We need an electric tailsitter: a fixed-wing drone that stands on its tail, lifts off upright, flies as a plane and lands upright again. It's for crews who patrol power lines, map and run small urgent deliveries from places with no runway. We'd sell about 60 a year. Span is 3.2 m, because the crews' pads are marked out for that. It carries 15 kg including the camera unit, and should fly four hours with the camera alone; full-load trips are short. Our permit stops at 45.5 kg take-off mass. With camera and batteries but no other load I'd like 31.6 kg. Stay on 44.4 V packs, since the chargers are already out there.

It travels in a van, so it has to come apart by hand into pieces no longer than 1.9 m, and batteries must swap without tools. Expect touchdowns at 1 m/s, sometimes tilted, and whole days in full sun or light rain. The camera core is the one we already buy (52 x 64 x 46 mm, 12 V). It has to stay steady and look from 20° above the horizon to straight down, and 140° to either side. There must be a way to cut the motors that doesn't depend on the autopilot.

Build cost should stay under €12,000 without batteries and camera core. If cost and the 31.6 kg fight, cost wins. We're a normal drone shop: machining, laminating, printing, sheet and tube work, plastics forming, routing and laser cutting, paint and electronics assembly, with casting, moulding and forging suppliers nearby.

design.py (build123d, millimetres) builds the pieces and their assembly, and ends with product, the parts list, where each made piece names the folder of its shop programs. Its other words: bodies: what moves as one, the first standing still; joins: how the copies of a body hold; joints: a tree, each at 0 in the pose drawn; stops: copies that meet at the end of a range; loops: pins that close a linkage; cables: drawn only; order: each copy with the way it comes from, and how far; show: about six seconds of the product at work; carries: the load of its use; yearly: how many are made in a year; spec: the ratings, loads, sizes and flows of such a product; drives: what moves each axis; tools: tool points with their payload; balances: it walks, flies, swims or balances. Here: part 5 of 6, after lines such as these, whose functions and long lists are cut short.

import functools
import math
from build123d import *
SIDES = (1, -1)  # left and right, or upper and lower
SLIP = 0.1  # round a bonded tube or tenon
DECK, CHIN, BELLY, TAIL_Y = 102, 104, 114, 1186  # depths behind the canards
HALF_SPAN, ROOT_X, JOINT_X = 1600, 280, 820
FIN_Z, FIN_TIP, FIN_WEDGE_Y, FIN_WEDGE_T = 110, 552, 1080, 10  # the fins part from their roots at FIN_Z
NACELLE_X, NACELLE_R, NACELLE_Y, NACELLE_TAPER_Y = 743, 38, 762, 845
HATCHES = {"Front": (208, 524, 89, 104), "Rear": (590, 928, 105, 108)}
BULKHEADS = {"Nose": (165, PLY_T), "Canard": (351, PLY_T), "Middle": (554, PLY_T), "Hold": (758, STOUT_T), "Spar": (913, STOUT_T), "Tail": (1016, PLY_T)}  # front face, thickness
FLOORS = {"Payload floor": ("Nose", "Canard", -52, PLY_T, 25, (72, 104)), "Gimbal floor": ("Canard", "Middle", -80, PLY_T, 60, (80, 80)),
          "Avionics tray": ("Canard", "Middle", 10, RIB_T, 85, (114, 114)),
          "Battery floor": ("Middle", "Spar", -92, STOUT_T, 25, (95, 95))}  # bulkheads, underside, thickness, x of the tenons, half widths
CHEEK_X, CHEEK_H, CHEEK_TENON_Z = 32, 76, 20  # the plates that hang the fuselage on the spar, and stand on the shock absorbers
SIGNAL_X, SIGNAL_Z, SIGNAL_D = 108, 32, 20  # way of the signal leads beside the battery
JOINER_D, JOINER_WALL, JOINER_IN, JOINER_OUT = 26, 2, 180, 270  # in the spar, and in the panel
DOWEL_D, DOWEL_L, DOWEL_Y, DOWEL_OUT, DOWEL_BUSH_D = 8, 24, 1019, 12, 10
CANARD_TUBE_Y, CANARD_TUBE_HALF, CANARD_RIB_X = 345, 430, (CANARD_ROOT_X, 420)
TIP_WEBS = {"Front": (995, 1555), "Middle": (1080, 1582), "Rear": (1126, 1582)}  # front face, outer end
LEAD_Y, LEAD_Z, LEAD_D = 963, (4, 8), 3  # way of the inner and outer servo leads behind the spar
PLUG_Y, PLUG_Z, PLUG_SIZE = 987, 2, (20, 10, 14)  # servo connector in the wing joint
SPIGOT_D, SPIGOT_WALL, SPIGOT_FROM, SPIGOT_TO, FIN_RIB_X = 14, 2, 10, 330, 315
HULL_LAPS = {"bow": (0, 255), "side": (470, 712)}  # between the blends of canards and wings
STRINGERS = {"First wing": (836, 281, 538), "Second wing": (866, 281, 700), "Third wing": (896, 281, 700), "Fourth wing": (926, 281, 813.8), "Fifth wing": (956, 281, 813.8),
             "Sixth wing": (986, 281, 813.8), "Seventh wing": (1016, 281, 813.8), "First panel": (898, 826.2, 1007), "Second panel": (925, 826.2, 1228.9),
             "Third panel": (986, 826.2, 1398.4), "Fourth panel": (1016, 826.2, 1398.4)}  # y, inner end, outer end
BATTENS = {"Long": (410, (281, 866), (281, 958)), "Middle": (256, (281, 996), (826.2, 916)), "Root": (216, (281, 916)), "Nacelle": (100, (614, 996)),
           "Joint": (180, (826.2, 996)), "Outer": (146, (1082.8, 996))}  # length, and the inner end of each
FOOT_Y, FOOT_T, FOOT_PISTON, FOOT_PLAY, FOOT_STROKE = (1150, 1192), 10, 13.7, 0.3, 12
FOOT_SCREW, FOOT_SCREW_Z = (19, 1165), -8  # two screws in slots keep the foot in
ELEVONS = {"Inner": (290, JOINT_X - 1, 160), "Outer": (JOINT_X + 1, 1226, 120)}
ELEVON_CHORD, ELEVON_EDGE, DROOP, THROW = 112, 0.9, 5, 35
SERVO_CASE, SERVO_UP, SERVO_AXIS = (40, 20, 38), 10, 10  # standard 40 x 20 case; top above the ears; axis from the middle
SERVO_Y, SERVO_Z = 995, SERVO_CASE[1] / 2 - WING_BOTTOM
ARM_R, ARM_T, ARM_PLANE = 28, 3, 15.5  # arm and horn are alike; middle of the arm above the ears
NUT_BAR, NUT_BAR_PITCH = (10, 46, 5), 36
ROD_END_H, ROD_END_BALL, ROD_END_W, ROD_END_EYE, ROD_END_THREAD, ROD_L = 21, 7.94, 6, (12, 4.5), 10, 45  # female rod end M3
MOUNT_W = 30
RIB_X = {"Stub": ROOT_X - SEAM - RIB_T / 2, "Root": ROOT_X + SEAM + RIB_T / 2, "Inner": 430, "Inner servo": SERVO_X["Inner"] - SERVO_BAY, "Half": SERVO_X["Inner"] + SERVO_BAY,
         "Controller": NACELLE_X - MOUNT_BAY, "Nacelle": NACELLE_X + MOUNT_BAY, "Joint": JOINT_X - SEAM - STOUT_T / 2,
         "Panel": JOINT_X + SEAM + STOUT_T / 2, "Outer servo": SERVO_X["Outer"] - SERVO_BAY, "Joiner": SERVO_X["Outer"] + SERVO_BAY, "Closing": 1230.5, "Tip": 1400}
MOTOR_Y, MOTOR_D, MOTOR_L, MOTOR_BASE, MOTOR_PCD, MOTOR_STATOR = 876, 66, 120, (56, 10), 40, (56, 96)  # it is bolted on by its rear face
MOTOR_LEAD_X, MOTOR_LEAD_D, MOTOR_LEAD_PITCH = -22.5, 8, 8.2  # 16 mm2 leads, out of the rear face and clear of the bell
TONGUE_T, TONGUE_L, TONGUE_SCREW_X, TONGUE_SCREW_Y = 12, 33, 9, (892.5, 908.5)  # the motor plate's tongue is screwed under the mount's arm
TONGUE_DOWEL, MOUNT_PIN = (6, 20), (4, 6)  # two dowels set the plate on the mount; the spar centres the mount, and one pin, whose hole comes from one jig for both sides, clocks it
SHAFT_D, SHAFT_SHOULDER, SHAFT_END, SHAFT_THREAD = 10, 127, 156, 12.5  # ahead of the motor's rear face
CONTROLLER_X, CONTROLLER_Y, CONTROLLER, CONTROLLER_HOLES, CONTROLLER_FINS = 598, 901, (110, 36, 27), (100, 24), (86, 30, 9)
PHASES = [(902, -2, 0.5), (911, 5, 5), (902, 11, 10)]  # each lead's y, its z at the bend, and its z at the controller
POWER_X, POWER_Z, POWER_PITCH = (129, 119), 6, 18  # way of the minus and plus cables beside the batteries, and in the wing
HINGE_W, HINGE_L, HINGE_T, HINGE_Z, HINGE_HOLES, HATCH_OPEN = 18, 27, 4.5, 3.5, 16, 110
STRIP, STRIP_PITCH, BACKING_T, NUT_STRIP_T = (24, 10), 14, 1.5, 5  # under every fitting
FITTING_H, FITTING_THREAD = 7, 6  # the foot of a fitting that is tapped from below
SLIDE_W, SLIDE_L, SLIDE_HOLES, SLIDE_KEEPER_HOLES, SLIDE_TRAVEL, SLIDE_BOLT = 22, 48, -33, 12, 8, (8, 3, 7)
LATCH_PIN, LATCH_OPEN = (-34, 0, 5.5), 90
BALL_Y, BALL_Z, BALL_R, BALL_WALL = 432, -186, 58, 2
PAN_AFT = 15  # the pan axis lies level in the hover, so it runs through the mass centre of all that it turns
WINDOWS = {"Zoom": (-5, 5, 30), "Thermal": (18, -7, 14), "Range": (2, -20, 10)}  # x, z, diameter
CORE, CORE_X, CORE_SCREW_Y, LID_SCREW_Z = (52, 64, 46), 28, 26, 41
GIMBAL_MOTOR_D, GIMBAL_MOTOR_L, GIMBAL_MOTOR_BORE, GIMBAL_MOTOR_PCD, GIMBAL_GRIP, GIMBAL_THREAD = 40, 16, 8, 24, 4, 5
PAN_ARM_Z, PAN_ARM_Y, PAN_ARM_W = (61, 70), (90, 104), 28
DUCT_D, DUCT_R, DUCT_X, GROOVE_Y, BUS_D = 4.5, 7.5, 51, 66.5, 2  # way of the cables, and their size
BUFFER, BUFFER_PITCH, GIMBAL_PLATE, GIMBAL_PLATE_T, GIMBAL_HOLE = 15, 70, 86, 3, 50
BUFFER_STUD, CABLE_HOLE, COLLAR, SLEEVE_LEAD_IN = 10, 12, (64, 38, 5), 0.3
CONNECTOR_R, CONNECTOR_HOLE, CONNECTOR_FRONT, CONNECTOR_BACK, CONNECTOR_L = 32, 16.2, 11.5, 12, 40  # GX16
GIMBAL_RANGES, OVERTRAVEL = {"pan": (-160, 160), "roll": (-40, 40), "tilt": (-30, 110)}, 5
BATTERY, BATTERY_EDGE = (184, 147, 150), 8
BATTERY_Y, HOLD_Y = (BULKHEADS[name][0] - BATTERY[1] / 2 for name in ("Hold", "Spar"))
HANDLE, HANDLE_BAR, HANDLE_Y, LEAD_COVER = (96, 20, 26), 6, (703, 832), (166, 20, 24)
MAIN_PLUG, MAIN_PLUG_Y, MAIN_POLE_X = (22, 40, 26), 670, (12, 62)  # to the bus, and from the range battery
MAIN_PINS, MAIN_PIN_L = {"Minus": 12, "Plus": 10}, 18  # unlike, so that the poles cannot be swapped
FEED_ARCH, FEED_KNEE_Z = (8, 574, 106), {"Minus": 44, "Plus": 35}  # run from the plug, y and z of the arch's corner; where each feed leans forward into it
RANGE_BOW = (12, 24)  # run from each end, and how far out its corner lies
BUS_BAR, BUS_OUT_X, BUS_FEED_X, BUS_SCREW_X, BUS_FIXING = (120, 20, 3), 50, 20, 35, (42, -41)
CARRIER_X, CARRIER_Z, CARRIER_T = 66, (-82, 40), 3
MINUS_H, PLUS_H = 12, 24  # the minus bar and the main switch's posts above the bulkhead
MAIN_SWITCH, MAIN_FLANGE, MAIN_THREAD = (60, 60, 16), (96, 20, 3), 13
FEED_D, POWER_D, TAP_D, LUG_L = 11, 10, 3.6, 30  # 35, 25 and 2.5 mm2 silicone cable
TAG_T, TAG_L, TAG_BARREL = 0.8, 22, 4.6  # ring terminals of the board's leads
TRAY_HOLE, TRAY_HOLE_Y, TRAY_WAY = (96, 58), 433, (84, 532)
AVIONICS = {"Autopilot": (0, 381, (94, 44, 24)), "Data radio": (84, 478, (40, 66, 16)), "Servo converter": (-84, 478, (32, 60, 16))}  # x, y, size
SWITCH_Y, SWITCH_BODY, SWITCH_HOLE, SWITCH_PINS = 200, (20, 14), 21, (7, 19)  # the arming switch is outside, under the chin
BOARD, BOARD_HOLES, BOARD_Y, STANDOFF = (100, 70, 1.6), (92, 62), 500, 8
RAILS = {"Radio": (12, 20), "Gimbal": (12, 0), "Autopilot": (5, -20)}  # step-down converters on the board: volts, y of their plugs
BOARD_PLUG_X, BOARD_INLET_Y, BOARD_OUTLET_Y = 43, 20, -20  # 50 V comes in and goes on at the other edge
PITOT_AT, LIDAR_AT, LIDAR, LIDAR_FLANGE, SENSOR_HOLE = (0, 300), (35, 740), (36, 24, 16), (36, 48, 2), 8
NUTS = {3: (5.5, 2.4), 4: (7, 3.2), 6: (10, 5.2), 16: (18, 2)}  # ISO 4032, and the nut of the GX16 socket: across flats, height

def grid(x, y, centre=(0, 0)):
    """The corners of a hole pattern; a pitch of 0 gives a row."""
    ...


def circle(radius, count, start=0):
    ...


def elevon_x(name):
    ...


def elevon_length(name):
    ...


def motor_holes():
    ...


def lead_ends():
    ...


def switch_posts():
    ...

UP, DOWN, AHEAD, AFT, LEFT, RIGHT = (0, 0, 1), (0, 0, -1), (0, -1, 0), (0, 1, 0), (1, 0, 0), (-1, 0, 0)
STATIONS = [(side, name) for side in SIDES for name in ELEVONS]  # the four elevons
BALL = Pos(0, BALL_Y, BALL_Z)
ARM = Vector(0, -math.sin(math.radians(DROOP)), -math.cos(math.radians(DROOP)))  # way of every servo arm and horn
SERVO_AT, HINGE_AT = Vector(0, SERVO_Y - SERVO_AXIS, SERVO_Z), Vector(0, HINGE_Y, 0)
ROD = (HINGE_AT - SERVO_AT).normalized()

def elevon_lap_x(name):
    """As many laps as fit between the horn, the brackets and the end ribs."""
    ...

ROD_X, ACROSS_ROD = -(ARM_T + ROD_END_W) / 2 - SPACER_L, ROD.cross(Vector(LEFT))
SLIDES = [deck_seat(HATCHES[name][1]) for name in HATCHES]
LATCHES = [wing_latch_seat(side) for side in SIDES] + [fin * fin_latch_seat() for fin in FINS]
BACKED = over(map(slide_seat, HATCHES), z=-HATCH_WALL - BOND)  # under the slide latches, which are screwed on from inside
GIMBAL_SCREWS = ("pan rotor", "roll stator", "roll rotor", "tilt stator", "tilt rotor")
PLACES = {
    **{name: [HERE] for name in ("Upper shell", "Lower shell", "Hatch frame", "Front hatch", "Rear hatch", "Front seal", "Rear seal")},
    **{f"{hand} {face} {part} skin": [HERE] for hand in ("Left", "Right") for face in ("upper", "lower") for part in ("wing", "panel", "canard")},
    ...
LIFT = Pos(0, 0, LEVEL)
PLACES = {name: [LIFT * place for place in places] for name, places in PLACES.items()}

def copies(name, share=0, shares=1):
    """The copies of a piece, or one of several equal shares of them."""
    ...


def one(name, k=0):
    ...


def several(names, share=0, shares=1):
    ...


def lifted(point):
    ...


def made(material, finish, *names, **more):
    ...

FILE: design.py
def standard(size, *names, **more):
    return {name: {"bought": size, **more} for name in names}


def bought(name, sold_as, material, finish, grams, threads=(), **more):
    return {name: {"bought": sold_as, "material": material, "finish": finish, "grams": grams, **({"threads": list(threads)} if threads else {}), **more}}


def tapped(d, holes, start, end, male=False):
    return [{"male": male, "d": d, "pitch": {3: 0.5, 4: 0.7, 5: 0.8, 6: 1, 16: 1}[d], "from": [x, y, start], "to": [x, y, end]} for x, y in holes]


def tapped_between(d, *ends):
    return [{**tapped(d, [(0, 0)], 0, 0)[0], "from": list(start), "to": list(end)} for start, end in ends]


GREY, WHITE, PALE = "#7f93a8 paint", "#eef3f5 plastic", "#b9c0bf paint"
AL, STRONG_AL, BLACK = "aluminium 6061-T6", "aluminium 7075-T6", "black plastic"
HANDS, FACES = ("Left", "Right"), ("upper", "lower")
MOTOR, SERVO = "brushless outrunner motor 66 x 120, 230 rpm/V, 50 V 10 kW, rear mount, with cooling fan", "brushless servo 40 x 20 x 38, 8.4 V 3 A, 5 N m, IP67, with its arm"
GIMBAL_MOTOR, ROD_END = "hollow-shaft gimbal motor 40 x 16 with driver and encoder, 12 V 1 A, 0.3 N m", "female rod end M3, right-hand, bore 3, 2.4 kN"
STOP_HINGE, SLIDE, LATCH = "stop hinge 18 x 54, stops at 110 degrees", "spring slide latch 22 x 48", "aluminium over-centre draw latch 87 x 40 with concealed link, 2 kN"
SHOCK_ABSORBER, GX_SOCKET = "hydraulic shock absorber 14 x 70 with button and return spring, 12.5 stroke, 20 J", "GX16-8 panel socket with its nut, 125 V 5 A"
PACK = "lithium polymer battery pack 12S, 44.4 V 49.5 Ah, 500 A, in a hard case with handle, protection board, thermistor and CAN cell monitor"
FOOT = lambda centre, x, y: tapped(3, grid(x, y, centre), 0, FITTING_THREAD)

PIECES = {
    **made("PC", GREY, "Upper shell", "Lower shell", "Hatch frame", "Front hatch", "Rear hatch", "Fin latch skin", "Fin plain skin",
           *(f"{hand} {face} {part} skin" for hand in HANDS for face in FACES for part in ("wing", "panel", "canard")), *(f"{name} elevon {face}" for name in ELEVONS for face in ("top", "bottom"))),
    **made("PC", "grey plastic", "Fin lap", "Elevon lap", *(f"{hand} {name} lap" for hand in HANDS for name in ("wing", "panel", "canard"))),
    **made("PA12", "white plastic", *(f"{hand} {name} lap" for hand in HANDS for name in (*HULL_LAPS, "root", "tip"))),
    **made("plywood", "plywood", *(f"{name} bulkhead" for name in BULKHEADS), *FLOORS, "Spar cheek", "Centre rear spar", "Panel rear spar", "Panel web",
           *(f"{name} tip web" for name in TIP_WEBS), *(f"{name} stringer" for name in STRINGERS), *(f"{name} batten" for name in BATTENS),
           *(f"{name} rib" for name in ("Inner canard", "Outer canard", "Root", "Inner", "Inner servo", "Half", "Controller", "Nacelle", "Outer servo", "Joiner", "Tip", "Fin", "Fin tip"))),
    **made("plywood", GREY, *(f"{name} rib" for name in ("Stub", "Joint", "Panel", "Closing", "Elevon", "Fin root"))),
    **made(STRONG_AL, "aluminium", "Spar", "Joiner", "Canard tube", "Fin spigot", "Socket tube", "Inner hinge tube", "Outer hinge tube"),
    **made("PA12", GREY, "Upper fin root", "Lower fin root", "Servo cover", "Tail block", "Gimbal base"),
    **made("PA12", "#d5d9da paint", "Pan arm", "Yoke bridge", "Motor cheek", "Bearing cheek", "Ball cup", "Ball lid"),
    **made("PA12", "white plastic", "Hinge bracket", "Bus carrier", "Bus cover", "Receiver shelf", "Socket retainer", "Tail foot"),
    **made(AL, "aluminium", "Horn", "Backing strip", "Gimbal plate", "Motor plate", "Dowel keeper", "Controller plate"),
    **made(AL, "aluminium", "Nut bar", threads=tapped(3, grid(0, NUT_BAR_PITCH), -NUT_BAR[2] / 2, NUT_BAR[2] / 2)),
    **made(AL, "aluminium", "Nut strip", "Latch strap", threads=tapped(3, grid(STRIP_PITCH, 0), -NUT_STRIP_T / 2, NUT_STRIP_T / 2)),
    **made(AL, "aluminium", "Nacelle ring", "Motor mount", "Socket block", "Outer pivot sleeve"),
    **made("stainless steel 303", "stainless steel", "Inner pivot sleeve"), **made("foam", "grey foam", "Gimbal collar", "Joint cushion", "Ball gasket"),
    **made("rubber", "#7f93a8 rubber", "Tail bumper", "Wing shoe", "Fin shoe"),
    **made(STRONG_AL, "dark grey anodised aluminium", "Hub", "Clamp plate", "Spinner"),
    **made("copper", "tin", "Bus bar"),
    **made("FR4", "green", "Power board"),
    # A screw in a metal thread that has no lock washer or lock nut has a nylon patch, as liquid threadlocker crazes polycarbonate
    **standard("ISO7380 M3x5", "Board screw"), **standard("ISO7380 M3x6", "Pan motor screw", "Tray screw", "Controller screw"),
    **standard("ISO7380 M3x8", "Plate screw", "Backing screw", "Gimbal screw", "Camera screw", "Sensor screw"), **standard("ISO7380 M3x10", "Cover screw"),
    **standard("ISO7380 M3x12", "Base screw"), **standard("ISO7380 M3x25", "Unit screw"), **standard("ISO7380 M4x16", "Carrier screw"), **standard("ISO7380 M5x12", "Block screw"), **standard("ISO7380 M5x16", "Motor screw"),
    **standard("ISO4762 M3x16", "Link screw"), **standard("ISO4762 M5x25", "Tongue screw"), **standard("ISO4762 M5x30", "Blade bolt"),
    **standard("ISO4762 M6x20", "Spinner screw"), **standard("ISO4762 M6x16", "Bus bolt"), **standard("ISO4017 M6x30", "Fuse stud"),
    **standard("ISO10642 M3x12", "Hinge screw", "Wing keeper screw", finish="stainless steel"), **standard("ISO10642 M3x16", "Latch screw", finish="stainless steel"),
    **standard("ISO10642 M3x20", "Fin keeper screw", finish="stainless steel"),
    **{name: piece for name in ("Blade washer", "Tongue washer") for piece in bought(name, "wide wedge-locking washer pair M5, 5.4 x 10.8 x 1.8", "steel", "zinc steel", 0.9).values()},
    **bought("Blade bush", "hardened drill bush DIN 179, 5 x 8 x 16", "steel", "steel", 3.8),
    **{name: piece for name in ("Spinner washer", "Bus washer") for piece in bought(name, "wedge-locking washer pair M6, 6.5 x 10.8 x 1.8", "steel", "zinc steel", 0.7).values()},
    **standard("TAPPING 2.9x13", "Servo screw", "Lid screw", "Yoke screw", "Bar screw", "Guard screw"), **standard("TAPPING 2.9x19", "Foot screw"),
    **standard("ISO4035 M3", "Jam nut"), **standard("ISO10511 M3", "Link nut", "Fin keeper nut"), **standard("ISO10511 M4", "Buffer nut"),
    **standard("ISO4032 M4", "Carrier nut"), **standard("ISO4032 M6", "Bus nut"), **bought("Stud sleeve", "steel compression limiter M6, 6.8 x 9 x 10", "steel", "zinc steel", 2.1),
    **standard("ISO7089 M4", "Washer"), **standard(f"ISO2338 {DOWEL_D}x{DOWEL_L}", "Dowel"), **standard(f"ROD M3x{ROD_L}", "Pushrod"),
    **standard(f"ISO2338 {MOUNT_PIN[0]}x{MOUNT_PIN[1]}", "Mount pin"), **bought("Tongue dowel", "pull dowel pin ISO 8735, 6 m6 x 20, tapped M4, with an air flat", "stainless steel", "stainless steel", 3.5),
    **bought("Damper body", SHOCK_ABSORBER, "steel", "blackened steel", 48), **bought("Damper rod", SHOCK_ABSORBER, "stainless steel", "stainless steel", 6),
    **standard("BEARING 6900", "Pivot inner ring", "Pivot outer ring"),
    **bought("Arming switch", "round snap-in rocker switch 20, IP65, 60 V 1 A", "PA6", "red plastic", 6),
    **bought("Motor base", MOTOR, AL, "black anodised aluminium", 125, tapped(5, circle(MOTOR_PCD / 2, 4, 45), 0, MOTOR_BASE[1])),
    **bought("Motor winding", MOTOR, "copper", "copper", 1020), **bought("Motor bearing", MOTOR, "bearing steel", "steel", 11),
    **bought("Motor fan", MOTOR, AL, "dark grey anodised aluminium", 14),
    **bought("Motor rotor", MOTOR, "steel", "blackened steel", 690, tapped(6, [(0, 0)], SHAFT_END, SHAFT_END - SHAFT_THREAD)),
    **bought("Key", "parallel key DIN6885 B 3 x 3 x 16, steel C45", "steel C45", "steel", 1.1),
    **{f"{hand} blade": {"bought": f"carbon propeller blade 24 x 13 in, {turn}", "material": "carbon laminate", "finish": "#2c2b28 plastic", "grams": 50}
       for hand, turn in zip(HANDS, ("anticlockwise", "clockwise"))},
    **bought("Controller", "sealed brushless speed controller 12S, 50 V 300 A, IP65, with heat sink and bullet sockets", AL, "black anodised aluminium", 280, FOOT((0, 0), *CONTROLLER_HOLES)),
    **bought("Servo case", SERVO, AL, "black anodised aluminium", 74), **bought("Servo output", SERVO, "steel", "steel", 8),
    **bought("Rod end", ROD_END, "zinc steel", "zinc steel", 4.5, tapped(3, [(0, 0)], -ROD_END_H, ROD_END_THREAD - ROD_END_H)),
    **bought("Rod end ball", ROD_END, "bearing steel", "chrome", 1.5), **bought("Hinge bush", "wrapped composite bush 6 x 8 x 6", "steel", "steel", 0.9),
    **bought("Dowel bush", "wrapped composite bush 8 x 10 x 6", "steel", "steel", 1.2),
    **{name: piece for name, grams in (("Front seal", 1), ("Rear seal", 1.1))
       for piece in bought(name, "self-adhesive EPDM sponge strip 3 x 2, soft, laid as a ring", "foam", "grey foam", grams).values()},
    **bought("Link spacer", "ball link spacer 3.2 x 5 x 2", AL, "aluminium", 0.1),
    **bought("Joint socket", "keyed blind-mate socket with ears for floating mounting, 3 poles, 30 V 7 A", "PA6", BLACK, 4), **bought("Joint plug", "keyed blind-mate plug, 3 poles, 30 V 7 A", "PA6", BLACK, 4),
    **bought("Fixed hinge leaf", STOP_HINGE, AL, PALE, 6), **bought("Moving hinge leaf", STOP_HINGE, AL, PALE, 5),
    **bought("Slide housing", SLIDE, "PA6-GF30", WHITE, 9, FOOT((0, SLIDE_HOLES), 0, STRIP_PITCH)), **bought("Slide bolt", SLIDE, "PA6-GF30", WHITE, 5),
    **bought("Slide keeper", "keeper for the slide latch", AL, PALE, 7),
    **bought("Latch base", LATCH, AL, "#eef3f5 paint", 24), **bought("Latch lever", LATCH, AL, "#eef3f5 paint", 28),
    **bought("Latch keeper", "keeper for the draw latch", AL, PALE, 7),
    **bought("Gimbal stator", GIMBAL_MOTOR, AL, "black anodised aluminium", 38, tapped(3, motor_holes(), 0, GIMBAL_THREAD)),
    **bought("Gimbal rotor", GIMBAL_MOTOR, AL, "black anodised aluminium", 32, tapped(3, motor_holes(), GIMBAL_MOTOR_L, GIMBAL_MOTOR_L - GIMBAL_THREAD)),
    **bought("Camera core", "three-sensor camera core with gimbal controller, 12 V 10 W", AL, "black anodised aluminium", 280,
             tapped_between(3, *[((CORE_X, y, 0), (CORE_X - FITTING_THREAD, y, 0)) for y in (-CORE_SCREW_Y, CORE_SCREW_Y)])),
    **bought("Zoom window", "coated glass window 30 x 2", "glass", "#27528c paint", 3.5), **bought("Thermal window", "germanium window 14 x 2", "germanium", "#1d2a3c paint", 1.6),
    **bought("Range window", "coated glass window 10 x 2", "glass", "#1d2a3c paint", 0.4),
    **bought("Buffer", "rubber buffer mount 15 x 15 M4, two studs 10 mm", "rubber", "black rubber", 8,
             tapped(4, [(0, 0)], 0, -BUFFER_STUD, True) + tapped(4, [(0, 0)], BUFFER, BUFFER + BUFFER_STUD, True)),
    **bought("Cable bush", "flanged nylon cable bush 8 x 12 x 3", "PA6", BLACK, 0.4),
    **bought("Gimbal socket", GX_SOCKET, "zinc", "nickel", 11.7, tapped(16, [(0, 0)], 0, CONNECTOR_FRONT, True)),
    **bought("Socket nut", GX_SOCKET, "brass", "nickel", 1.4, tapped(16, [(0, 0)], 0, NUTS[16][1])),
    **bought("Gimbal plug", "GX16-8 cable plug with screwed ring, 125 V 5 A", "zinc", "nickel", 23.7, tapped(16, [(0, 0)], GIMBAL_PLATE_T + 2.2, CONNECTOR_FRONT + SLIP)),
    **bought("Battery", f"{PACK}, with two sets of sockets", "lithium polymer", "#23262b plastic", 8250),
    **bought("Range battery", f"{PACK}, with captive leads", "lithium polymer", "#23262b plastic", 8250),
    **bought("Data plug", "keyed push-pull plug, 4 poles, 30 V 1 A", "PA6", BLACK, 4),
    **bought("Battery strap", "webbing strap 25 mm with cam buckle", "webbing", "black fabric", 45, flexible=True),
    **{name: piece for (pole, d), finish in zip(MAIN_PINS.items(), (BLACK, "red plastic"))
       for name, piece in bought(f"{pole} plug", f"touch-proof anti-spark single-pole plug {d} mm, 60 V 350 A, 500 A for a minute", "PA6", finish, 55).items()},
    **bought("Fuse", "bolt-down fuse 70 V 250 A, 51 mm pitch", "copper", BLACK, 22), **bought("Board fuse", "bolt-down fuse 58 V 30 A, 30 mm pitch", "copper", BLACK, 5),
    **bought("Main switch", "solid-state main switch 60 V 600 A, with precharge and two stop inputs", AL, "black anodised aluminium", 130,
             tapped(6, switch_posts(), PLUS_H - CARRIER_T, PLUS_H - CARRIER_T - MAIN_THREAD)),
    **bought("Current sensor", "Hall current sensor 600 A, 5 V", "PBT-GF30", BLACK, 25),
    **bought("Motor lug", "crimp cable lug 25 mm2 M6", "copper", "tin", 14), **bought("Feed lug", "crimp cable lug 35 mm2 M6", "copper", "tin", 18),
    **bought("Ring terminal", "bare ring terminal 2.5 mm2, M6", "copper", "tin", 1),
    **bought("Autopilot", "autopilot with inertial unit and barometer, 5 V 3 W", "ABS", "#e07b1a plastic", 80),
    **{name: piece for name, sold_as, grams in (("Satellite receiver", "satellite receiver with compass, 5 V 1 W", 45), ("Data radio", "video and data radio, 12 V 10 W", 75),
                                                ("Servo converter", "servo supply converter, 50 V to 8.4 V 15 A and 5 V 3 A", 55))
       for piece in bought(name, sold_as, AL, "black anodised aluminium", grams).values()},
    **bought("Gel pad", "self-adhesive damping pad 14 x 14 x 5", "foam", "grey foam", 0.5),
    **bought("Standoff", "hexagon standoff M3 x 8, female-female, 5.5 across flats, brass", "brass", "brass", 1.41,
             tapped(3, [(0, 0)], 0, STANDOFF / 2) + tapped(3, [(0, 0)], STANDOFF, STANDOFF / 2)),
    **bought("Pitot probe", "pitot probe with airspeed sensor, 5 V 0.1 W", AL, "aluminium", 12),
    **bought("Height sensor", "laser height sensor, 5 V 0.7 W", "ABS", BLACK, 22),
}


# ---- What moves, and what holds what

def station(k):
    side, name = STATIONS[k]
    return f"{HANDS[k // 2].lower()} {name.lower()}"


def elevon_pieces(k):
    """Bottom skin, top skin and hinge tube of an elevon."""
    return [one(f"{STATIONS[k][1]} {part}", k // 2) for part in ("elevon bottom", "elevon top", "hinge tube")]


def pin(k):
    return [one(name, k) for name in ("Rod end ball", "Link spacer", "Link screw", "Link nut")]


def gimbal_screws(name):
    return copies("Gimbal screw", GIMBAL_SCREWS.index(name), len(GIMBAL_SCREWS))


def skin(k, face, part):
    return one(f"{HANDS[k]} {face} {part} skin")


def lap_of(k, name):
    return one(f"{HANDS[k]} {name} lap")


def elevon_laps(k):
    before, count = (sum(len(elevon_lap_x(name)) for _, name in STATIONS[:end]) for end in (k, k + 1))
    return copies("Elevon lap")[before:count]


def stiffeners(k, face, part):
    """The stringers or battens under that skin, each with its inner and outer end."""
    stringers = {one(f"{name} stringer", k): (inner, outer) for name, (_, inner, outer) in STRINGERS.items()}
    battens = {copy: (x, x + length) for name, (length, *ends) in BATTENS.items() for copy, (x, _) in zip(copies(f"{name} batten", k, 2), ends)}
    return {copy: ends for copy, ends in (stringers if face == "upper" else battens).items() if (ends[0] > JOINT_X) == (part == "panel")}


STRIPS = {name: copies("Nut strip")[start:end] for name, start, end in (("deck", 0, 6), ("Front", 6, 8), ("Rear", 8, 10), ("latches", 10, 12), ("keepers", 12, 14))}

NUT_BARS = [copies("Nut bar")[k:k + 2] for k in range(0, len(PLACES["Nut bar"]), 2)]  # servos, controllers, avionics, gimbal, height sensor
WINDOW_NAMES = [f"{name} window" for name in WINDOWS]
BATTERY_PLUGS, TIP_WEB_NAMES = several(("Minus plug", "Plus plug", "Data plug")), [f"{name} tip web" for name in TIP_WEBS]
LATCH_NAMES = ("left wing", "right wing", "upper fin", "lower fin")
# The frame takes in the panels and fins, which pull off once their latches are open, and the gimbal plate, which sways on its buffers
BODIES = {"frame": []}
for k, hand in enumerate(HANDS):
    BODIES[f"{hand.lower()} propeller"] = several(("Motor rotor", "Motor fan", "Key", "Hub", "Blade bush", "Clamp plate", "Blade washer", "Blade bolt", "Spinner", "Spinner washer", "Spinner screw"), k, 2) + copies(f"{hand} blade")
for k in range(4):
    BODIES[f"{station(k)} elevon"] = elevon_pieces(k) + several(("Elevon rib", "Horn"), k, 4) + elevon_laps(k) + pin(2 * k + 1)
    BODIES[f"{station(k)} arm"] = [one("Servo output", k)] + pin(2 * k)
    BODIES[f"{station(k)} rod"] = several(("Rod end", "Pushrod", "Jam nut"), k, 4)
for k, name in enumerate(HATCHES):
    BODIES[f"{name.lower()} hatch"] = ([one(f"{name} hatch"), one("Backing strip", k)] + several(("Moving hinge leaf", "Slide housing"), k, 2)
                                       + copies("Hinge screw", 2 + k, 4) + STRIPS[name] + copies("Backing screw", k, len(BACKED)))
    BODIES[f"{name.lower()} bolt"] = [one("Slide bolt", k)]
BODIES.update({f"{name} latch": [one("Latch lever", k)] for k, name in enumerate(LATCH_NAMES)})
BODIES["tail foot"] = several(("Tail foot", "Tail bumper", "Damper rod"))
BODIES["pan arm"] = ["Gimbal rotor-1", "Pan arm-1", "Gimbal stator-2"] + gimbal_screws("pan rotor") + gimbal_screws("roll stator")
BODIES["yoke"] = (["Gimbal rotor-2", "Gimbal stator-3"] + several(("Yoke bridge", "Motor cheek", "Bearing cheek", "Yoke screw", "Outer pivot sleeve", "Pivot outer ring"))
                  + gimbal_screws("roll rotor") + gimbal_screws("tilt stator"))
BODIES["ball"] = (["Gimbal rotor-3"] + several(("Ball cup", "Ball lid", "Ball gasket", "Camera core", "Camera screw", "Lid screw", "Inner pivot sleeve", "Pivot inner ring", *WINDOW_NAMES))
                  + gimbal_screws("tilt rotor"))


def hinge(name, on, moves, at, axis, span=None, **more):
    return {"name": name, "type": "hinge", "on": on, "moves": moves, "at": lifted(at), "axis": list(axis), **({"range": list(span)} if span else {}), **more}


def drive(joint, fixed, moving, rated, peak, speed):
    return {"joint": joint, "by": [fixed, moving], "rated": rated, "peak": peak, "speed": speed, "brake": False}


JOINTS, LOOPS, STOPS, DRIVES = [], [], [], []
for k, side in enumerate(SIDES):
    name = f"{HANDS[k].lower()} propeller"
    JOINTS.append(hinge(name, "frame", name, (side * NACELLE_X, MOTOR_Y, 0), (0, -side, 0)))  # the inboard blades go down
    DRIVES.append(drive(name, one("Motor base", k), one("Motor rotor", k), 9, 10.5, 7800 * 6))  # 217 and 255 A in the windings
for k, (side, name) in enumerate(STATIONS):
    x, rod_x, label, throw = Vector(side * elevon_x(name), 0, 0), Vector(side * (elevon_x(name) + ROD_X), 0, 0), station(k), (-THROW - DROOP, THROW - DROOP)
    JOINTS += [hinge(f"{label} servo", "frame", f"{label} arm", x + SERVO_AT, RIGHT, throw),
               hinge(f"{label} rod", f"{label} arm", f"{label} rod", rod_x + SERVO_AT + ARM * ARM_R, RIGHT),
               hinge(f"{label} elevon", "frame", f"{label} elevon", x + HINGE_AT, RIGHT)]
    LOOPS.append({"between": [f"{label} rod", f"{label} elevon"], "at": lifted(rod_x + HINGE_AT + ARM * ARM_R), "axis": list(RIGHT)})
    DRIVES.append(drive(f"{label} servo", one("Servo case", k), one("Servo output", k), 1.6, 5, 430))
for k, name in enumerate(HATCHES):  # a spring inside the latch keeps the bolt shot
    lid, bolt = f"{name.lower()} hatch", f"{name.lower()} bolt"
    JOINTS += [hinge(lid, "frame", lid, (0, HATCHES[name][0], DECK + HINGE_Z), LEFT, (0, HATCH_OPEN), after={bolt: SLIDE_TRAVEL}, holds_by="hand"),
               {"name": bolt, "type": "slide", "on": lid, "moves": bolt, "at": lifted(SLIDES[k].position), "axis": list(-Plane(SLIDES[k]).y_dir), "range": [0, SLIDE_TRAVEL],
                "holds_by": [one("Slide bolt", k), one("Slide housing", k)]}]
    STOPS += [{"joint": lid, "at": HATCH_OPEN, "between": [one("Moving hinge leaf", 2 * k), one("Fixed hinge leaf", 2 * k)]},
              *({"joint": bolt, "at": end, "between": [one("Slide bolt", k), one("Slide housing", k)]} for end in (0, SLIDE_TRAVEL))]
for k, name in enumerate(LATCH_NAMES):
    pieces = [one("Latch lever", k), one("Latch base", k)]
    JOINTS.append(hinge(f"{name} latch", "frame", f"{name} latch", (LATCHES[k] * Pos(LATCH_PIN)).position, -Plane(LATCHES[k]).y_dir, (0, LATCH_OPEN), holds_by=pieces))
    STOPS += [{"joint": f"{name} latch", "at": 0, "between": [pieces[0], one("Latch keeper", k)]}, {"joint": f"{name} latch", "at": LATCH_OPEN, "between": pieces}]
JOINTS.append({"name": "tail foot", "type": "slide", "on": "frame", "moves": "tail foot", "at": lifted((0, FOOT_SCREW[1], 0)), "axis": list(AHEAD), "range": [0, FOOT_STROKE], "holds_by": "load"})
STOPS += [{"joint": "tail foot", "at": at, "between": ["Tail foot-1", stop]} for at, stop in ((0, "Foot screw-1"), (FOOT_STROKE, "Tail block-1"))]
for k, (name, on, moves, axis) in enumerate((("pan", "frame", "pan arm", UP), ("roll", "pan arm", "yoke", AFT), ("tilt", "yoke", "ball", LEFT))):
    JOINTS.append(hinge(name, on, moves, BALL.position + (0, PAN_AFT * (name == "pan"), 0), axis, GIMBAL_RANGES[name]))
    DRIVES.append(drive(name, one("Gimbal stator", k), one("Gimbal rotor", k), 0.15, 0.3, 90))


def joined(kind, firsts, seconds):
    return [[a, b, kind] for a in firsts for b in seconds]


def glued(firsts, *seconds):
    return joined("glue", firsts, seconds)


CENTRE_RIBS, PANEL_RIBS = ([f"{name} rib" for name, x in RIB_X.items() if x > ROOT_X and (x < JOINT_X) == inboard] for inboard in (True, False))
CANARD_RIBS, SHELLS = ("Inner canard rib", "Outer canard rib"), ("Upper shell-1", "Lower shell-1")
JOINS = [
    *(join for name, (front, rear, *_) in FLOORS.items() for join in glued(copies(name), f"{front} bulkhead-1", f"{rear} bulkhead-1")),
    *glued(copies("Spar cheek"), "Spar bulkhead-1", "Tail bulkhead-1", "Spar-1"),
    *glued(several(f"{name} bulkhead" for name in BULKHEADS), "Lower shell-1"), *glued(["Nose bulkhead-1", "Hold bulkhead-1", "Tail bulkhead-1", "Hatch frame-1"], "Upper shell-1"),
    *glued(["Middle bulkhead-1", "Hold bulkhead-1"], "Hatch frame-1"), *glued(SHELLS[:1], SHELLS[1]),
    *glued(several(CANARD_RIBS), "Canard tube-1"), *glued(copies("Inner canard rib"), *SHELLS), *glued(copies("Stub rib"), "Spar-1", *SHELLS), *glued(several(CENTRE_RIBS), "Spar-1"),
    *glued(["Hold bulkhead-1"], "Battery floor-1"), *glued(NUT_BARS[6], "Avionics tray-1"), *glued(NUT_BARS[7], "Gimbal floor-1"), *glued(["Cable bush-1"], "Gimbal plate-1"),
    *glued(copies("Socket tube"), "Socket block-1", "Upper fin root-1", "Lower fin root-1"), *glued(["Upper fin root-1"], SHELLS[0]), *glued(["Lower fin root-1"], SHELLS[1]),
    *glued(["Pitot probe-1", *NUT_BARS[8]], SHELLS[1]), *glued(["Gimbal collar-1"], "Gimbal base-1"), *glued(["Current sensor-1"], "Bus carrier-1"),
    *glued(copies("Gel pad", 0, 2), "Avionics tray-1", "Autopilot-1"), *glued(copies("Gel pad", 1, 2), "Receiver shelf-1", "Satellite receiver-1"), *glued(["Receiver shelf-1"], "Nose bulkhead-1"),
    *glued([*copies("Spar cheek"), *SHELLS], "Tail block-1"), *glued(["Tail bumper-1"], "Tail foot-1"),
    *glued(copies("Damper body"), "Tail block-1"),
    *glued(copies("Motor mount"), "Spar-1"), *glued(["Front seal-1", "Rear seal-1"], "Hatch frame-1"),
    *glued(several(WINDOW_NAMES), "Ball cup-1"), *glued(["Ball gasket-1"], "Ball lid-1"), *glued(["Inner pivot sleeve-1"], "Ball lid-1", "Pivot inner ring-1"),
    *glued(["Outer pivot sleeve-1"], "Bearing cheek-1"),  # the bearing's outer ring slides in it, so that the cheek comes off and the ball can be opened
    # The straps are buckled, and the batteries' plugs stick by their sprung contacts
    *(join for strap, battery in zip(copies("Battery strap"), ("Battery-1", "Range battery-1")) for join in joined("tie", [strap], (battery, "Battery floor-1"))),
    *joined("press", BATTERY_PLUGS, ["Battery-1"]),
    *([bush, bracket, "glue"] for bush, bracket in zip(copies("Hinge bush"), copies("Hinge bracket"))),
    ["Arming switch-1", SHELLS[1], "snap"],
]
for k in range(2):
    wing, panel, canard = ([skin(k, face, part) for face in FACES] for part in ("wing", "panel", "canard"))
    fin = several(("Fin latch skin", "Fin plain skin"), k, 2)
    JOINS += [*glued(several(CANARD_RIBS, k, 2), *canard), *glued(several((*CENTRE_RIBS, "Centre rear spar", "Nacelle ring"), k, 2), *wing), *glued(several(CENTRE_RIBS, k, 2), one("Centre rear spar", k)),
              *glued(several((*PANEL_RIBS, "Panel rear spar", "Panel web", *TIP_WEB_NAMES), k, 2), *panel), *glued(several(PANEL_RIBS, k, 2), one("Panel rear spar", k), one("Panel web", k)),
              *glued(several(TIP_WEB_NAMES, k, 2), one("Closing rib", k), one("Tip rib", k)), *glued([one("Stub rib", k)], one("Root rib", k)),
              *glued([lap_of(k, "bow")], "Nose bulkhead-1", *SHELLS), *glued([lap_of(k, "side")], "Middle bulkhead-1", *SHELLS), *glued([lap_of(k, "root")], *SHELLS), *glued([lap_of(k, "wing")], *wing),
              *glued([lap_of(k, "panel"), lap_of(k, "tip")], *panel), *glued([lap_of(k, "canard")], *canard), *glued([one("Fin lap", k)], *fin),
              *(join for face in FACES for part in ("wing", "panel") for copy, (inner, outer) in stiffeners(k, face, part).items()
                for join in glued([copy], skin(k, face, part), *(one(f"{name} rib", k) for name, x in RIB_X.items() if inner < x < outer))),
              *joined("press", copies("Mount pin", k, 2), (one("Motor mount", k), "Spar-1")), *joined("press", copies("Tongue dowel", k, 2), [one("Motor mount", k)]),
              *joined("press", copies("Tongue dowel", k, 2)[:1], [one("Motor plate", k)]),
              *glued(several(("Joiner", "Dowel", "Joint plug"), k, 2), one("Panel rib", k)), *glued([one("Joiner", k)], one("Outer servo rib", k), one("Joiner rib", k)),
              *glued(several(("Joint cushion", "Dowel bush", "Socket retainer"), k, 2), one("Joint rib", k)), *glued([one("Joint socket", k)], one("Joint cushion", k)),
              *glued(several(("Controller rib", "Nacelle rib"), k, 2), one("Motor mount", k)), *joined("press", copies("Blade bush", k, 2), [one("Hub", k)]),
              *glued(several(("Fin root rib", "Fin rib"), k, 2), *fin, *copies("Fin spigot", k, 2)),
              *glued([one("Fin tip rib", k)], *fin), *glued([STRIPS["keepers"][k]], panel[0]),
              *glued([one("Wing shoe", k)], *panel), *glued([one("Fin shoe", k)], *fin), *(join for top, bottom in (wing, panel, canard, fin) for join in glued([top], bottom)),
              *glued(NUT_BARS[4 + k], wing[1]), *glued([STRIPS["latches"][k]], wing[0]), *glued([one("Latch strap", k)], fin[0], *several(("Fin root rib", "Fin rib"), k, 2)),
              [one("Key", k), one("Motor rotor", k), "press"]]
for k, (side, name) in enumerate(STATIONS):
    bottom, top, pivot = elevon_pieces(k)
    inner = name == "Inner"
    ribs = ("Inner servo rib", "Half rib") if inner else ("Outer servo rib", "Joiner rib")
    JOINS += [*glued(several(("Elevon rib", "Horn"), k, 4) + elevon_laps(k), bottom, top), *glued([top], bottom), *glued(NUT_BARS[k], skin(k // 2, "lower", "wing" if inner else "panel")),
              *([bar, one(rib, k // 2), "glue"] for bar, rib in zip(NUT_BARS[k], ribs)),
              [pivot, copies("Elevon rib", k, 4)[0 if inner == (side > 0) else 2], "glue"],  # a dab at the wing joint, which is cut to draw the tube
              *glued(copies("Hinge bracket", k, 4), one("Centre rear spar" if inner else "Panel rear spar", k // 2))]
JOINS += [*glued(STRIPS["deck"], "Hatch frame-1"), *glued(STRIPS["Front"], "Front hatch-1"), *glued(STRIPS["Rear"], "Rear hatch-1"),
          *([strip, wall, "glue"] for strip, wall in zip(copies("Backing strip"), ("Front hatch-1", "Rear hatch-1")))]


# ---- Order of assembly

def place_of(copy):
    name, k = copy.rsplit("-", 1)
    return PLACES[name][int(k) - 1]


def put(names, way=None, travel=40, **more):
    """A step; with no way given, the copies come along their own axis."""
    names = [names] if isinstance(names, str) else names
    return {"put": names, "from": list(way or Plane(place_of(names[0])).z_dir), "travel": travel, **more}


def first(*names):
    return {"put": list(names)}


def group(name, *steps):
    return {"group": name, "steps": list(steps)}


def against(copy):
    return tuple(-Plane(place_of(copy)).z_dir)


def backed(k, *fitting):
    """A fitting outside a skin, its backing strip inside, and two screws from inside."""
    strip = one("Backing strip", k)
    return [put(list(fitting), Plane(place_of(strip)).z_dir, 20), put(strip, against(strip), 20), put(copies("Backing screw", k, len(BACKED)), travel=20)]


def latch_steps(k):
    return [put([one("Latch base", k), one("Latch lever", k)]), put(copies("Latch screw", k, 6))]


def rear_spar(k):
    """The rear spar at one elevon, with its brackets."""
    name = "Centre rear spar" if STATIONS[k][1] == "Inner" else "Panel rear spar"
    return group(f"{station(k)} spar", first(one(name, k // 2)), put(copies("Hinge bracket", k, 4), AHEAD), put(copies("Hinge bush", k, 4), LEFT, 15))


def elevon_steps(k):
    """An elevon is built, hinged on, and linked to its servo."""
    (bottom, top, pivot), side, label = elevon_pieces(k), STATIONS[k][0], station(k)
    inboard, outboard, normal = (-side, 0, 0), (side, 0, 0), Plane(place_of(top)).z_dir
    ends, balls, jams = (copies(name, k, 4) for name in ("Rod end", "Rod end ball", "Jam nut"))
    return [group(f"{label} elevon", first(bottom), put(several(("Elevon rib", "Horn"), k, 4) + elevon_laps(k), normal, 60), put(top, normal)), put(f"@{label} elevon", AFT, 60),
            put(pivot, outboard if STATIONS[k][1] == "Inner" else inboard, elevon_length(STATIONS[k][1]) + 20),
            group(f"{label} servo", first(one("Servo cover", k)), put(several(("Servo case", "Servo output"), k, 4), UP, 50), put(copies("Servo screw", k, 4), travel=20)),
            put(f"@{label} servo", DOWN), put(copies("Cover screw", k, 4)),
            group(f"{label} rod", first(one("Pushrod", k)), *(step for j, way in enumerate((-ROD, ROD)) for step in (put(jams[j], way, 15), put([ends[j], balls[j]], way, 15)))),
            put(f"@{label} rod", DOWN), put(copies("Link spacer", k, 4), DOWN), put(copies("Link screw", k, 4), inboard, 25), put(copies("Link nut", k, 4), outboard, 15)]


def centre_wing_steps(k):
    lower, upper, hand, inboard, outboard = skin(k, "lower", "wing"), skin(k, "upper", "wing"), HANDS[k].lower(), (-SIDES[k], 0, 0), (SIDES[k], 0, 0)
    return [put(one("Motor mount", k), outboard, JOINT_X - NACELLE_X + MOUNT_W), put(copies("Mount pin", k, 2)),
            group(f"{hand} wing bottom", first(lower), put([*NUT_BARS[2 * k], *NUT_BARS[4 + k], *stiffeners(k, "lower", "wing"), lap_of(k, "wing")], UP, 60)),
            put(f"@{hand} wing bottom", DOWN, 100), rear_spar(2 * k), put(f"@{station(2 * k)} spar", UP, 60), put(several(CENTRE_RIBS, k, 2), UP, 100),
            put(several(("Joint cushion", "Dowel bush"), k, 2), outboard), put(one("Joint socket", k), inboard, 20), put(one("Socket retainer", k), inboard, 20),
            put(list(stiffeners(k, "upper", "wing")), UP),
            group(f"{hand} wing top", first(upper), put(STRIPS["latches"][k], DOWN)), put(f"@{hand} wing top", UP, 100)]


def nacelle_steps(k):
    """The motor's leads are drawn out through the controller's opening, and plugged in there."""
    hand = HANDS[k].lower()
    return [put(one("Nacelle ring", k), AHEAD),
            group(f"{hand} motor", first(*several(("Motor base", "Motor winding", "Motor bearing", "Motor rotor", "Motor fan"), k, 2)), put(one("Motor plate", k), AFT, 60),
                  put(copies("Motor screw", k, 2), travel=60), put(one("Key", k), (SIDES[k], 0, 0), 10)),
            put(f"@{hand} motor", AHEAD, MOTOR_L + TONGUE_L + 25), put(copies("Tongue dowel", k, 2), DOWN, 60), put(one("Dowel keeper", k), DOWN, 60),
            put(copies("Tongue washer", k, 2)), put(copies("Tongue screw", k, 2), travel=60),
            group(f"{hand} controller", first(one("Controller plate", k)), put(one("Controller", k)), put(copies("Controller screw", k, 2))),
            put(f"@{hand} controller", DOWN), put(copies("Plate screw", k, 2))]


def panel_steps(k):
    hand, inboard = HANDS[k].lower(), (-SIDES[k], 0, 0)
    return [group(f"{hand} panel", first(skin(k, "lower", "panel")), put([*NUT_BARS[2 * k + 1], *stiffeners(k, "lower", "panel"), lap_of(k, "panel"), lap_of(k, "tip")], UP),
                  put(several(("Panel web", *TIP_WEB_NAMES), k, 2), UP),
                  rear_spar(2 * k + 1), put(f"@{station(2 * k + 1)} spar", UP), put(several(PANEL_RIBS, k, 2), UP, 60),
                  put(one("Joiner", k), inboard, JOINER_OUT + 20), put(several(("Dowel", "Joint plug"), k, 2), inboard), put(list(stiffeners(k, "upper", "panel")), UP),
                  group(f"{hand} panel top", first(skin(k, "upper", "panel")), put(STRIPS["keepers"][k], DOWN)), put(f"@{hand} panel top", UP, 60),
                  put(one("Latch keeper", k)), put(copies("Wing keeper screw", k, 2)), put(one("Wing shoe", k), AFT, 50), *elevon_steps(2 * k + 1)),
            put(f"@{hand} panel", (SIDES[k], 0, 0), JOINER_IN + 30), *latch_steps(k)]


def fin_steps(k):
    name, out, face = f"{FACES[k]} fin", (0, 0, SIDES[k]), (-SIDES[k], 0, 0)
    return [put(f"{FACES[k].capitalize()} fin root-1", out, 130), put(one("Latch keeper", 2 + k)), put(copies("Fin keeper nut", k, 2)), put(copies("Fin keeper screw", k, 2)),
            group(name, first(one("Fin plain skin", k)), put(several(("Fin root rib", "Fin rib", "Fin tip rib", "Fin lap"), k, 2), face), put(copies("Fin spigot", k, 2), (0, 0, -SIDES[k]), SPIGOT_TO),
                  group(f"{name} cover", first(one("Fin latch skin", k)), put(one("Latch strap", k), (SIDES[k], 0, 0))), put(f"@{name} cover", face),
                  put(one("Fin shoe", k), AFT, 50)),
            put(f"@{name}", out, 130), *latch_steps(2 + k)]


def hatch_steps(k, name):
    lid = f"{name.lower()} hatch"
    return [group(lid, first(one(f"{name} hatch")), put(STRIPS[name], DOWN), *backed(k, one("Slide housing", k), one("Slide bolt", k))),
            put(f"@{lid}", UP, 60), put(one("Slide keeper", k), Plane(SLIDES[k]).y_dir, 12), put(copies("Latch screw", 4 + k, 6)),
            *(put([one("Fixed hinge leaf", j), one("Moving hinge leaf", j)], UP) for j in (2 * k, 2 * k + 1)), put(copies("Hinge screw", k, 4) + copies("Hinge screw", 2 + k, 4))]


def gimbal_motor(k):
    return [one("Gimbal stator", k), one("Gimbal rotor", k)]


ORDER = [
    first("Tail bulkhead-1"), put("Socket block-1", AFT), put(copies("Block screw")), put(copies("Spar cheek"), AHEAD, 70), put("Tail block-1", AFT),
    put("Spar-1", LEFT, JOINT_X + CHEEK_X + 20), put("Spar bulkhead-1", AHEAD), put("Battery floor-1", AHEAD), put("Hold bulkhead-1", UP, 60),
    group("carrier", first("Bus carrier-1"), put(copies("Fuse stud")), put(copies("Stud sleeve")), put(copies("Bus nut")[:6])),
    group("bus", first("Middle bulkhead-1"), put("@carrier", AFT), put("Main switch-1"), put(copies("Carrier screw")), put(copies("Washer")[4:]), put(copies("Carrier nut")),
          put("Bus bar-1"), put(copies("Bar screw")), put("Fuse-1"), put("Fuse-2"), put(several(("Motor lug", "Feed lug"))), put("Board fuse-1"),
          put(copies("Ring terminal")), put(copies("Bus washer")), put(copies("Bus bolt") + copies("Bus nut")[6:]), put("Current sensor-1"),
          put("Bus cover-1", travel=70), put(copies("Guard screw"), travel=60)),
    put("@bus", AHEAD), put("Gimbal floor-1", AHEAD), put(NUT_BARS[7], UP),
    group("avionics", first("Avionics tray-1"), put(NUT_BARS[6], DOWN), put(copies("Gel pad", 0, 2) + several(("Standoff", "Data radio", "Servo converter"))),
          put(copies("Tray screw")), put(copies("Unit screw")), put("Autopilot-1"), put("Power board-1"), put(copies("Board screw"))),
    put("@avionics", AHEAD), put("Canard bulkhead-1", AHEAD), put("Payload floor-1", AHEAD), put("Nose bulkhead-1", AHEAD),
    put("Receiver shelf-1", AHEAD), put(copies("Gel pad", 1, 2)), put("Satellite receiver-1"),
    *(put([lap_of(k, name) for name in HULL_LAPS], way) for k, way in enumerate((LEFT, RIGHT))),
    group("belly", first("Lower shell-1"), put([lap_of(0, "root"), lap_of(1, "root"), *NUT_BARS[8]], UP), put("Pitot probe-1", against("Pitot probe-1")), put("Height sensor-1", DOWN),
          put(copies("Sensor screw")), put("Arming switch-1", against("Arming switch-1"))),
    put("@belly", DOWN, 250),
    put("Canard tube-1", UP, 120), put(several((*CANARD_RIBS, "Stub rib")), UP, 60),
    *(step for k, hand in enumerate(HANDS) for step in (group(f"{hand.lower()} canard bottom", first(skin(k, "lower", "canard")), put(lap_of(k, "canard"), UP)),
                                                        put(f"@{hand.lower()} canard bottom", DOWN), put(skin(k, "upper", "canard"), UP))),
    *centre_wing_steps(0), *centre_wing_steps(1),
    group("deck", first("Upper shell-1"), put("Hatch frame-1", DOWN, 130), put(STRIPS["deck"], DOWN)),
    put("@deck", UP, 250), put(copies("Socket tube"), UP, 2 * FIN_Z + 20), put(["Front seal-1", "Rear seal-1"], UP),
    group("foot", first("Tail foot-1"), put("Tail bumper-1", UP), *(put(several(("Damper body", "Damper rod"), k, 2), way) for k, way in enumerate((LEFT, RIGHT)))),
    put("@foot", AFT, 130), put(copies("Foot screw")),
    *nacelle_steps(0), *nacelle_steps(1), *elevon_steps(0), *elevon_steps(2),
    group("camera", first("Ball cup-1"), put(several(WINDOW_NAMES), AHEAD), put(gimbal_motor(2), LEFT), put(gimbal_screws("tilt rotor"), travel=70),
          put("Camera core-1", RIGHT, 70), put(copies("Camera screw")), group("lid", first("Ball lid-1"), put("Ball gasket-1", LEFT)), put("@lid", RIGHT), put(copies("Lid screw")),
          put("Motor cheek-1", LEFT), put(gimbal_screws("tilt stator")), put("Inner pivot sleeve-1", RIGHT), put(["Pivot inner ring-1", "Pivot outer ring-1"], RIGHT),
          group("cheek", first("Bearing cheek-1"), put("Outer pivot sleeve-1", LEFT)), put("@cheek", RIGHT),
          group("bridge", first("Yoke bridge-1"), put(gimbal_motor(1), AFT), put(gimbal_screws("roll rotor"))), put("@bridge", AFT), put(copies("Yoke screw"))),
    group("pan motor", first("Gimbal plate-1"), put(gimbal_motor(0)), put(copies("Pan motor screw")), put("Cable bush-1"), put("Gimbal socket-1", DOWN), put("Socket nut-1")),
    group("gimbal", first("Gimbal base-1"), put("Gimbal collar-1"), put(copies("Buffer")), put(copies("Washer")[:4]), put(copies("Buffer nut")[:4]),
          put("@pan motor", UP), put(copies("Buffer nut")[4:]), put("Pan arm-1", DOWN, 60), put(gimbal_screws("pan rotor"), travel=60),
          put("@camera", DOWN, 100), put(gimbal_screws("roll stator"))),
    put("@gimbal", DOWN, 100), put(copies("Base screw")), put("Gimbal plug-1", UP, 100),
    *panel_steps(0), *panel_steps(1), *fin_steps(0), *fin_steps(1),
    put(["Battery-1", "Range battery-1"], UP, 220), {"put": copies("Battery strap"), "in_place": "tied"}, put(BATTERY_PLUGS, UP, 80),
    *(step for k, name in enumerate(HATCHES) for step in hatch_steps(k, name)),
    *(step for k, hand in enumerate(HANDS) for step in (group(f"{hand.lower()} hub", first(one("Hub", k)), put(copies("Blade bush", k, 2))), put(f"@{hand.lower()} hub", AHEAD),
                                                        put(copies(f"{hand} blade"), AHEAD), put(one("Clamp plate", k), AHEAD),
                                                        put(copies("Blade washer", k, 2)), put(copies("Blade bolt", k, 2)),
                                                        put(one("Spinner", k), AHEAD), put(one("Spinner washer", k)), put(one("Spinner screw", k)))),
]


# ---- Cables

def cable(d, finish, *way, side=1, tight=False):
    """A cable along those corners, each bent to over three diameters, and slight ones wider unless it is tight; a name among them is the body that carries those that follow."""
    body, bodies, corners, least = "frame", [], [], 0 if tight else d
    for item in way:
        if isinstance(item, str):
            body = item
        else:
            bodies.append(body)
            corners.append(Vector(side * Vector(item).X, *tuple(Vector(item))[1:]))
    legs = [(b - a).normalized() for a, b in zip(corners, corners[1:])]
    through = [(bodies[0], corners[0], legs[0])]
    for body, corner, before, after in zip(bodies[1:], corners[1:], legs, legs[1:]):
        reach = max(3.2 * d, DUCT_R) * math.tan(math.radians(before.get_angle(after) / 2))
        through += [(body, corner - before * max(reach, least), before), (body, corner + after * max(reach, least), after)]
    through.append((bodies[-1], corners[-1], legs[-1]))
    return {"d": d, "finish": finish, "through": [[body, [round(v, 2) for v in lifted(point)], [round(v, 3) for v in heading]] for body, point, heading in through]}


def end_of(copy, *point):
    """Where a point of that copy lies."""
    return (place_of(copy) * Pos(*point)).position - LIFT.position


def arch(start, end, z):
    """Up from one terminal, across at that height, and down to the other."""
    return [start, (*tuple(start)[:2], z), (*tuple(end)[:2], z), end]


def socket(x):
    """A point in the autopilot's row of sockets."""
    return end_of("Autopilot-1", x, AVIONICS["Autopilot"][2][1] / 2 - 1, AVIONICS["Autopilot"][2][2] / 2)


def top_of(name, x=0, y=0):
    return end_of(one(name), x, y, AVIONICS[name][2][2])


def pad(x, y):
    return end_of("Power board-1", x, y, BOARD[2])


def in_ball(*points):
    return [BALL.position + point for point in points]


def servo_entry(name):
    """The last corners of a servo's lead."""
    x = elevon_x(name) + ARM_PLANE + SERVO_CASE[2] - SERVO_UP - 5
    return [(x, LEAD_Y, LEAD_Z[0]), (x, SERVO_Y - SERVO_CASE[0] / 2, LEAD_Z[0])]


def wing_lead(lane, turn_y):
    """From the autopilot, along the battery to the corner at the wing's root."""
    start, x, y = socket(35 + LEAD_D * (1 - lane)), SIGNAL_X + LEAD_D * (1 - lane), BALL_Y + LEAD_D * (lane - 1)
    return [start, (start.X, y, start.Z), (x, y, SIGNAL_Z), (x, turn_y, SIGNAL_Z)]


def slack(y, z):
    """A bow in the wing's nose, by which the controller comes out of its opening."""
    return [(ROOT_X + 35, y, z), (RIB_X["Inner"] - 45, y - 42, z), (RIB_X["Inner"] + 15, y - 42, z), (RIB_X["Inner"] + 75, y, z)]


def to_the_range_battery(x, y, z):
    """From a plug, in a bow, to the cover of the range battery's leads."""
    run, out = RANGE_BOW
    return [(x, y, z), (x, y + run, z), (x + math.copysign(out, x), (y + LEAD_COVER_Y) / 2, z), (x, LEAD_COVER_Y - run, z), (x, LEAD_COVER_Y, z)]


def to_the_main_switch(x, z):
    """From under the tray, through the bulkhead, to its stop inputs."""
    end = end_of("Main switch-1", -MAIN_SWITCH[0] / 2, z - BUS_FIXING[1], 10)
    return [(x, TRAY_WAY[1], z), (x, end.Y, z), end]


def up_the_tray(x, y):
    """From under the tray, through its hole, to the autopilot."""
    return [(x, y, -16), (x, y, socket(x).Z), socket(x)]


def down_the_arm(x):
    """Through the pan motor, the arm and the roll motor, into the bridge's groove."""
    middle, run = sum(PAN_ARM_Z) / 2, PAN_ARM_Y[0] + DUCT_R
    return ["pan arm", *in_ball((x, PAN_AFT, middle), (x, run, middle), (x, run, 0)), "yoke", *in_ball((x, GROOVE_Y, 0))]


RED, BLACK_CORE, GREY_CORE = "red rubber", "black rubber", "grey rubber"  # plus, minus, and a sheathed lead with several cores
POLES, CABLES, LEAD_COVER_Y = (BLACK_CORE, RED), [], HOLD_Y + (LEAD_COVER[1] - BATTERY[1]) / 2
for k, (pole, colour) in enumerate(zip(MAIN_PINS, POLES)):
    start = end_of(f"{pole} plug-2", 0, MAIN_PLUG[1] / 2, MAIN_PLUG[2] / 2 + 2)
    CABLES.append(cable(POWER_D, colour, *to_the_range_battery(*start)))
    start, end = end_of(f"{pole} plug-1", 0, -MAIN_PLUG[1] / 2, MAIN_PLUG[2] / 2 + 2), end_of(one("Feed lug", k), LUG_L, 0, FEED_D / 2 + 1.5)
    CABLES.append(cable(FEED_D, colour, start, start - (0, FEED_ARCH[0], 0), (end.X, *FEED_ARCH[1:]), (end.X, end.Y, FEED_KNEE_Z[pole]), end, tight=True))
for side in SIDES:
    inlet, outlet = CONTROLLER_X - CONTROLLER[0] / 2, CONTROLLER_X + CONTROLLER[0] / 2
    for k, x, y, colour in zip((0, 2), POWER_X, (CONTROLLER_Y - POWER_PITCH / 2, CONTROLLER_Y + POWER_PITCH / 2), POLES):
        start = end_of(one("Motor lug", k + (side > 0)), LUG_L, 0, POWER_D / 2 + 1.5)
        CABLES.append(cable(POWER_D, colour, (side * start.X, start.Y, start.Z), (x, start.Y, start.Z), (x, y, POWER_Z), *slack(y, POWER_Z), (inlet, y, POWER_Z), side=side))
    for lead, (y, bend, z) in zip(lead_ends(), PHASES):
        start = end_of("Motor base-1", *lead, 0)
        CABLES.append(cable(MOTOR_LEAD_D, BLACK_CORE, start, (start.X, y, bend), (outlet, y, z), side=side))
    CABLES += [cable(LEAD_D, GREY_CORE, *way, side=side) for way in (
        [*wing_lead(0, CONTROLLER_Y), (ROOT_X - 50, CONTROLLER_Y, POWER_Z), *slack(CONTROLLER_Y, POWER_Z), (inlet, CONTROLLER_Y, POWER_Z)],
        [*wing_lead(1, LEAD_Y), (ROOT_X - 50, LEAD_Y, LEAD_Z[0]), *servo_entry("Inner")],
        [*wing_lead(2, LEAD_Y + LEAD_D), (ROOT_X - 50, LEAD_Y, LEAD_Z[1]), (CONTROLLER_X, LEAD_Y, LEAD_Z[1]), (outlet, PLUG_Y, PLUG_Z), end_of("Joint socket-1", 0, 0, -PLUG_SIZE[2])],
        [end_of("Joint plug-1", 0, 0, -PLUG_SIZE[2]), (elevon_x("Outer") - 50, PLUG_Y, PLUG_Z), (elevon_x("Outer") - 3, LEAD_Y, LEAD_Z[0]), *servo_entry("Outer")])]
start, end = (end_of(terminal, TAG_L, 0, TAG_BARREL / 2 + SLIP) for terminal in copies("Ring terminal"))
CABLES += [cable(TAP_D, BLACK_CORE, *arch(start, pad(-BOARD_PLUG_X, BOARD_INLET_Y + 2.5), 62)),
           cable(TAP_D, RED, end, (-TRAY_WAY[0], end.Y, end.Z), *arch((-TRAY_WAY[0], TRAY_WAY[1], end.Z), pad(-BOARD_PLUG_X, BOARD_INLET_Y - 2.5), 68))]
for name, side, finish, step in (("Servo converter", -1, BLACK_CORE, -1.5), ("Servo converter", -1, RED, 1.5), ("Data radio", 1, GREY_CORE, 0)):
    start, end = end_of(one(name), step, -AVIONICS[name][2][1] / 2, 8), socket(side * 21 - step)
    CABLES.append(cable(LEAD_D, finish, start, (start.X, BALL_Y - 4 + step, start.Z), (end.X, BALL_Y - 4 + step, start.Z), end))
for way in SIDES:
    start, x, z = end_of("Arming switch-1", way * SWITCH_PINS[0] / 2, 2.4, SWITCH_PINS[1] - 1), TRAY_WAY[0] + way, -27 - way
    CABLES.append(cable(1.6, RED, start, (start.X, PITOT_AT[1], start.Z), (start.X, PITOT_AT[1], z), (x, CANARD_TUBE_Y - 10, z), *to_the_main_switch(x, z)[1:]))
PAN_RIM = [end_of("Gimbal stator-1", *at, 3) for at in circle(GIMBAL_MOTOR_D / 2, 4)]
PLUG_TOP, SOCKET_CUPS, UNDER_PLATE = end_of("Gimbal plug-1", 0, 0, CONNECTOR_L), end_of("Gimbal socket-1", 0, 0, -CONNECTOR_BACK), -83

for way, colour in zip((-1, 1), POLES):
    step, plugs = way * 1.25, {name: pad(BOARD_PLUG_X, y + way * 1.25) for name, (_, y) in RAILS.items()}
    CABLES += [cable(BUS_D, colour, *corners) for corners in (
        arch(pad(-BOARD_PLUG_X, BOARD_OUTLET_Y + 2 * step), top_of("Servo converter", 0, 2 * step), 48),
        arch(plugs["Radio"], top_of("Data radio", -14 + step, 12 + step), 44), arch(plugs["Autopilot"], top_of("Autopilot", 26 - step, 14), 56),
        arch(plugs["Gimbal"] + (0, step, 0), PLUG_TOP + (-step, 1.25, 0), 50 + step))]
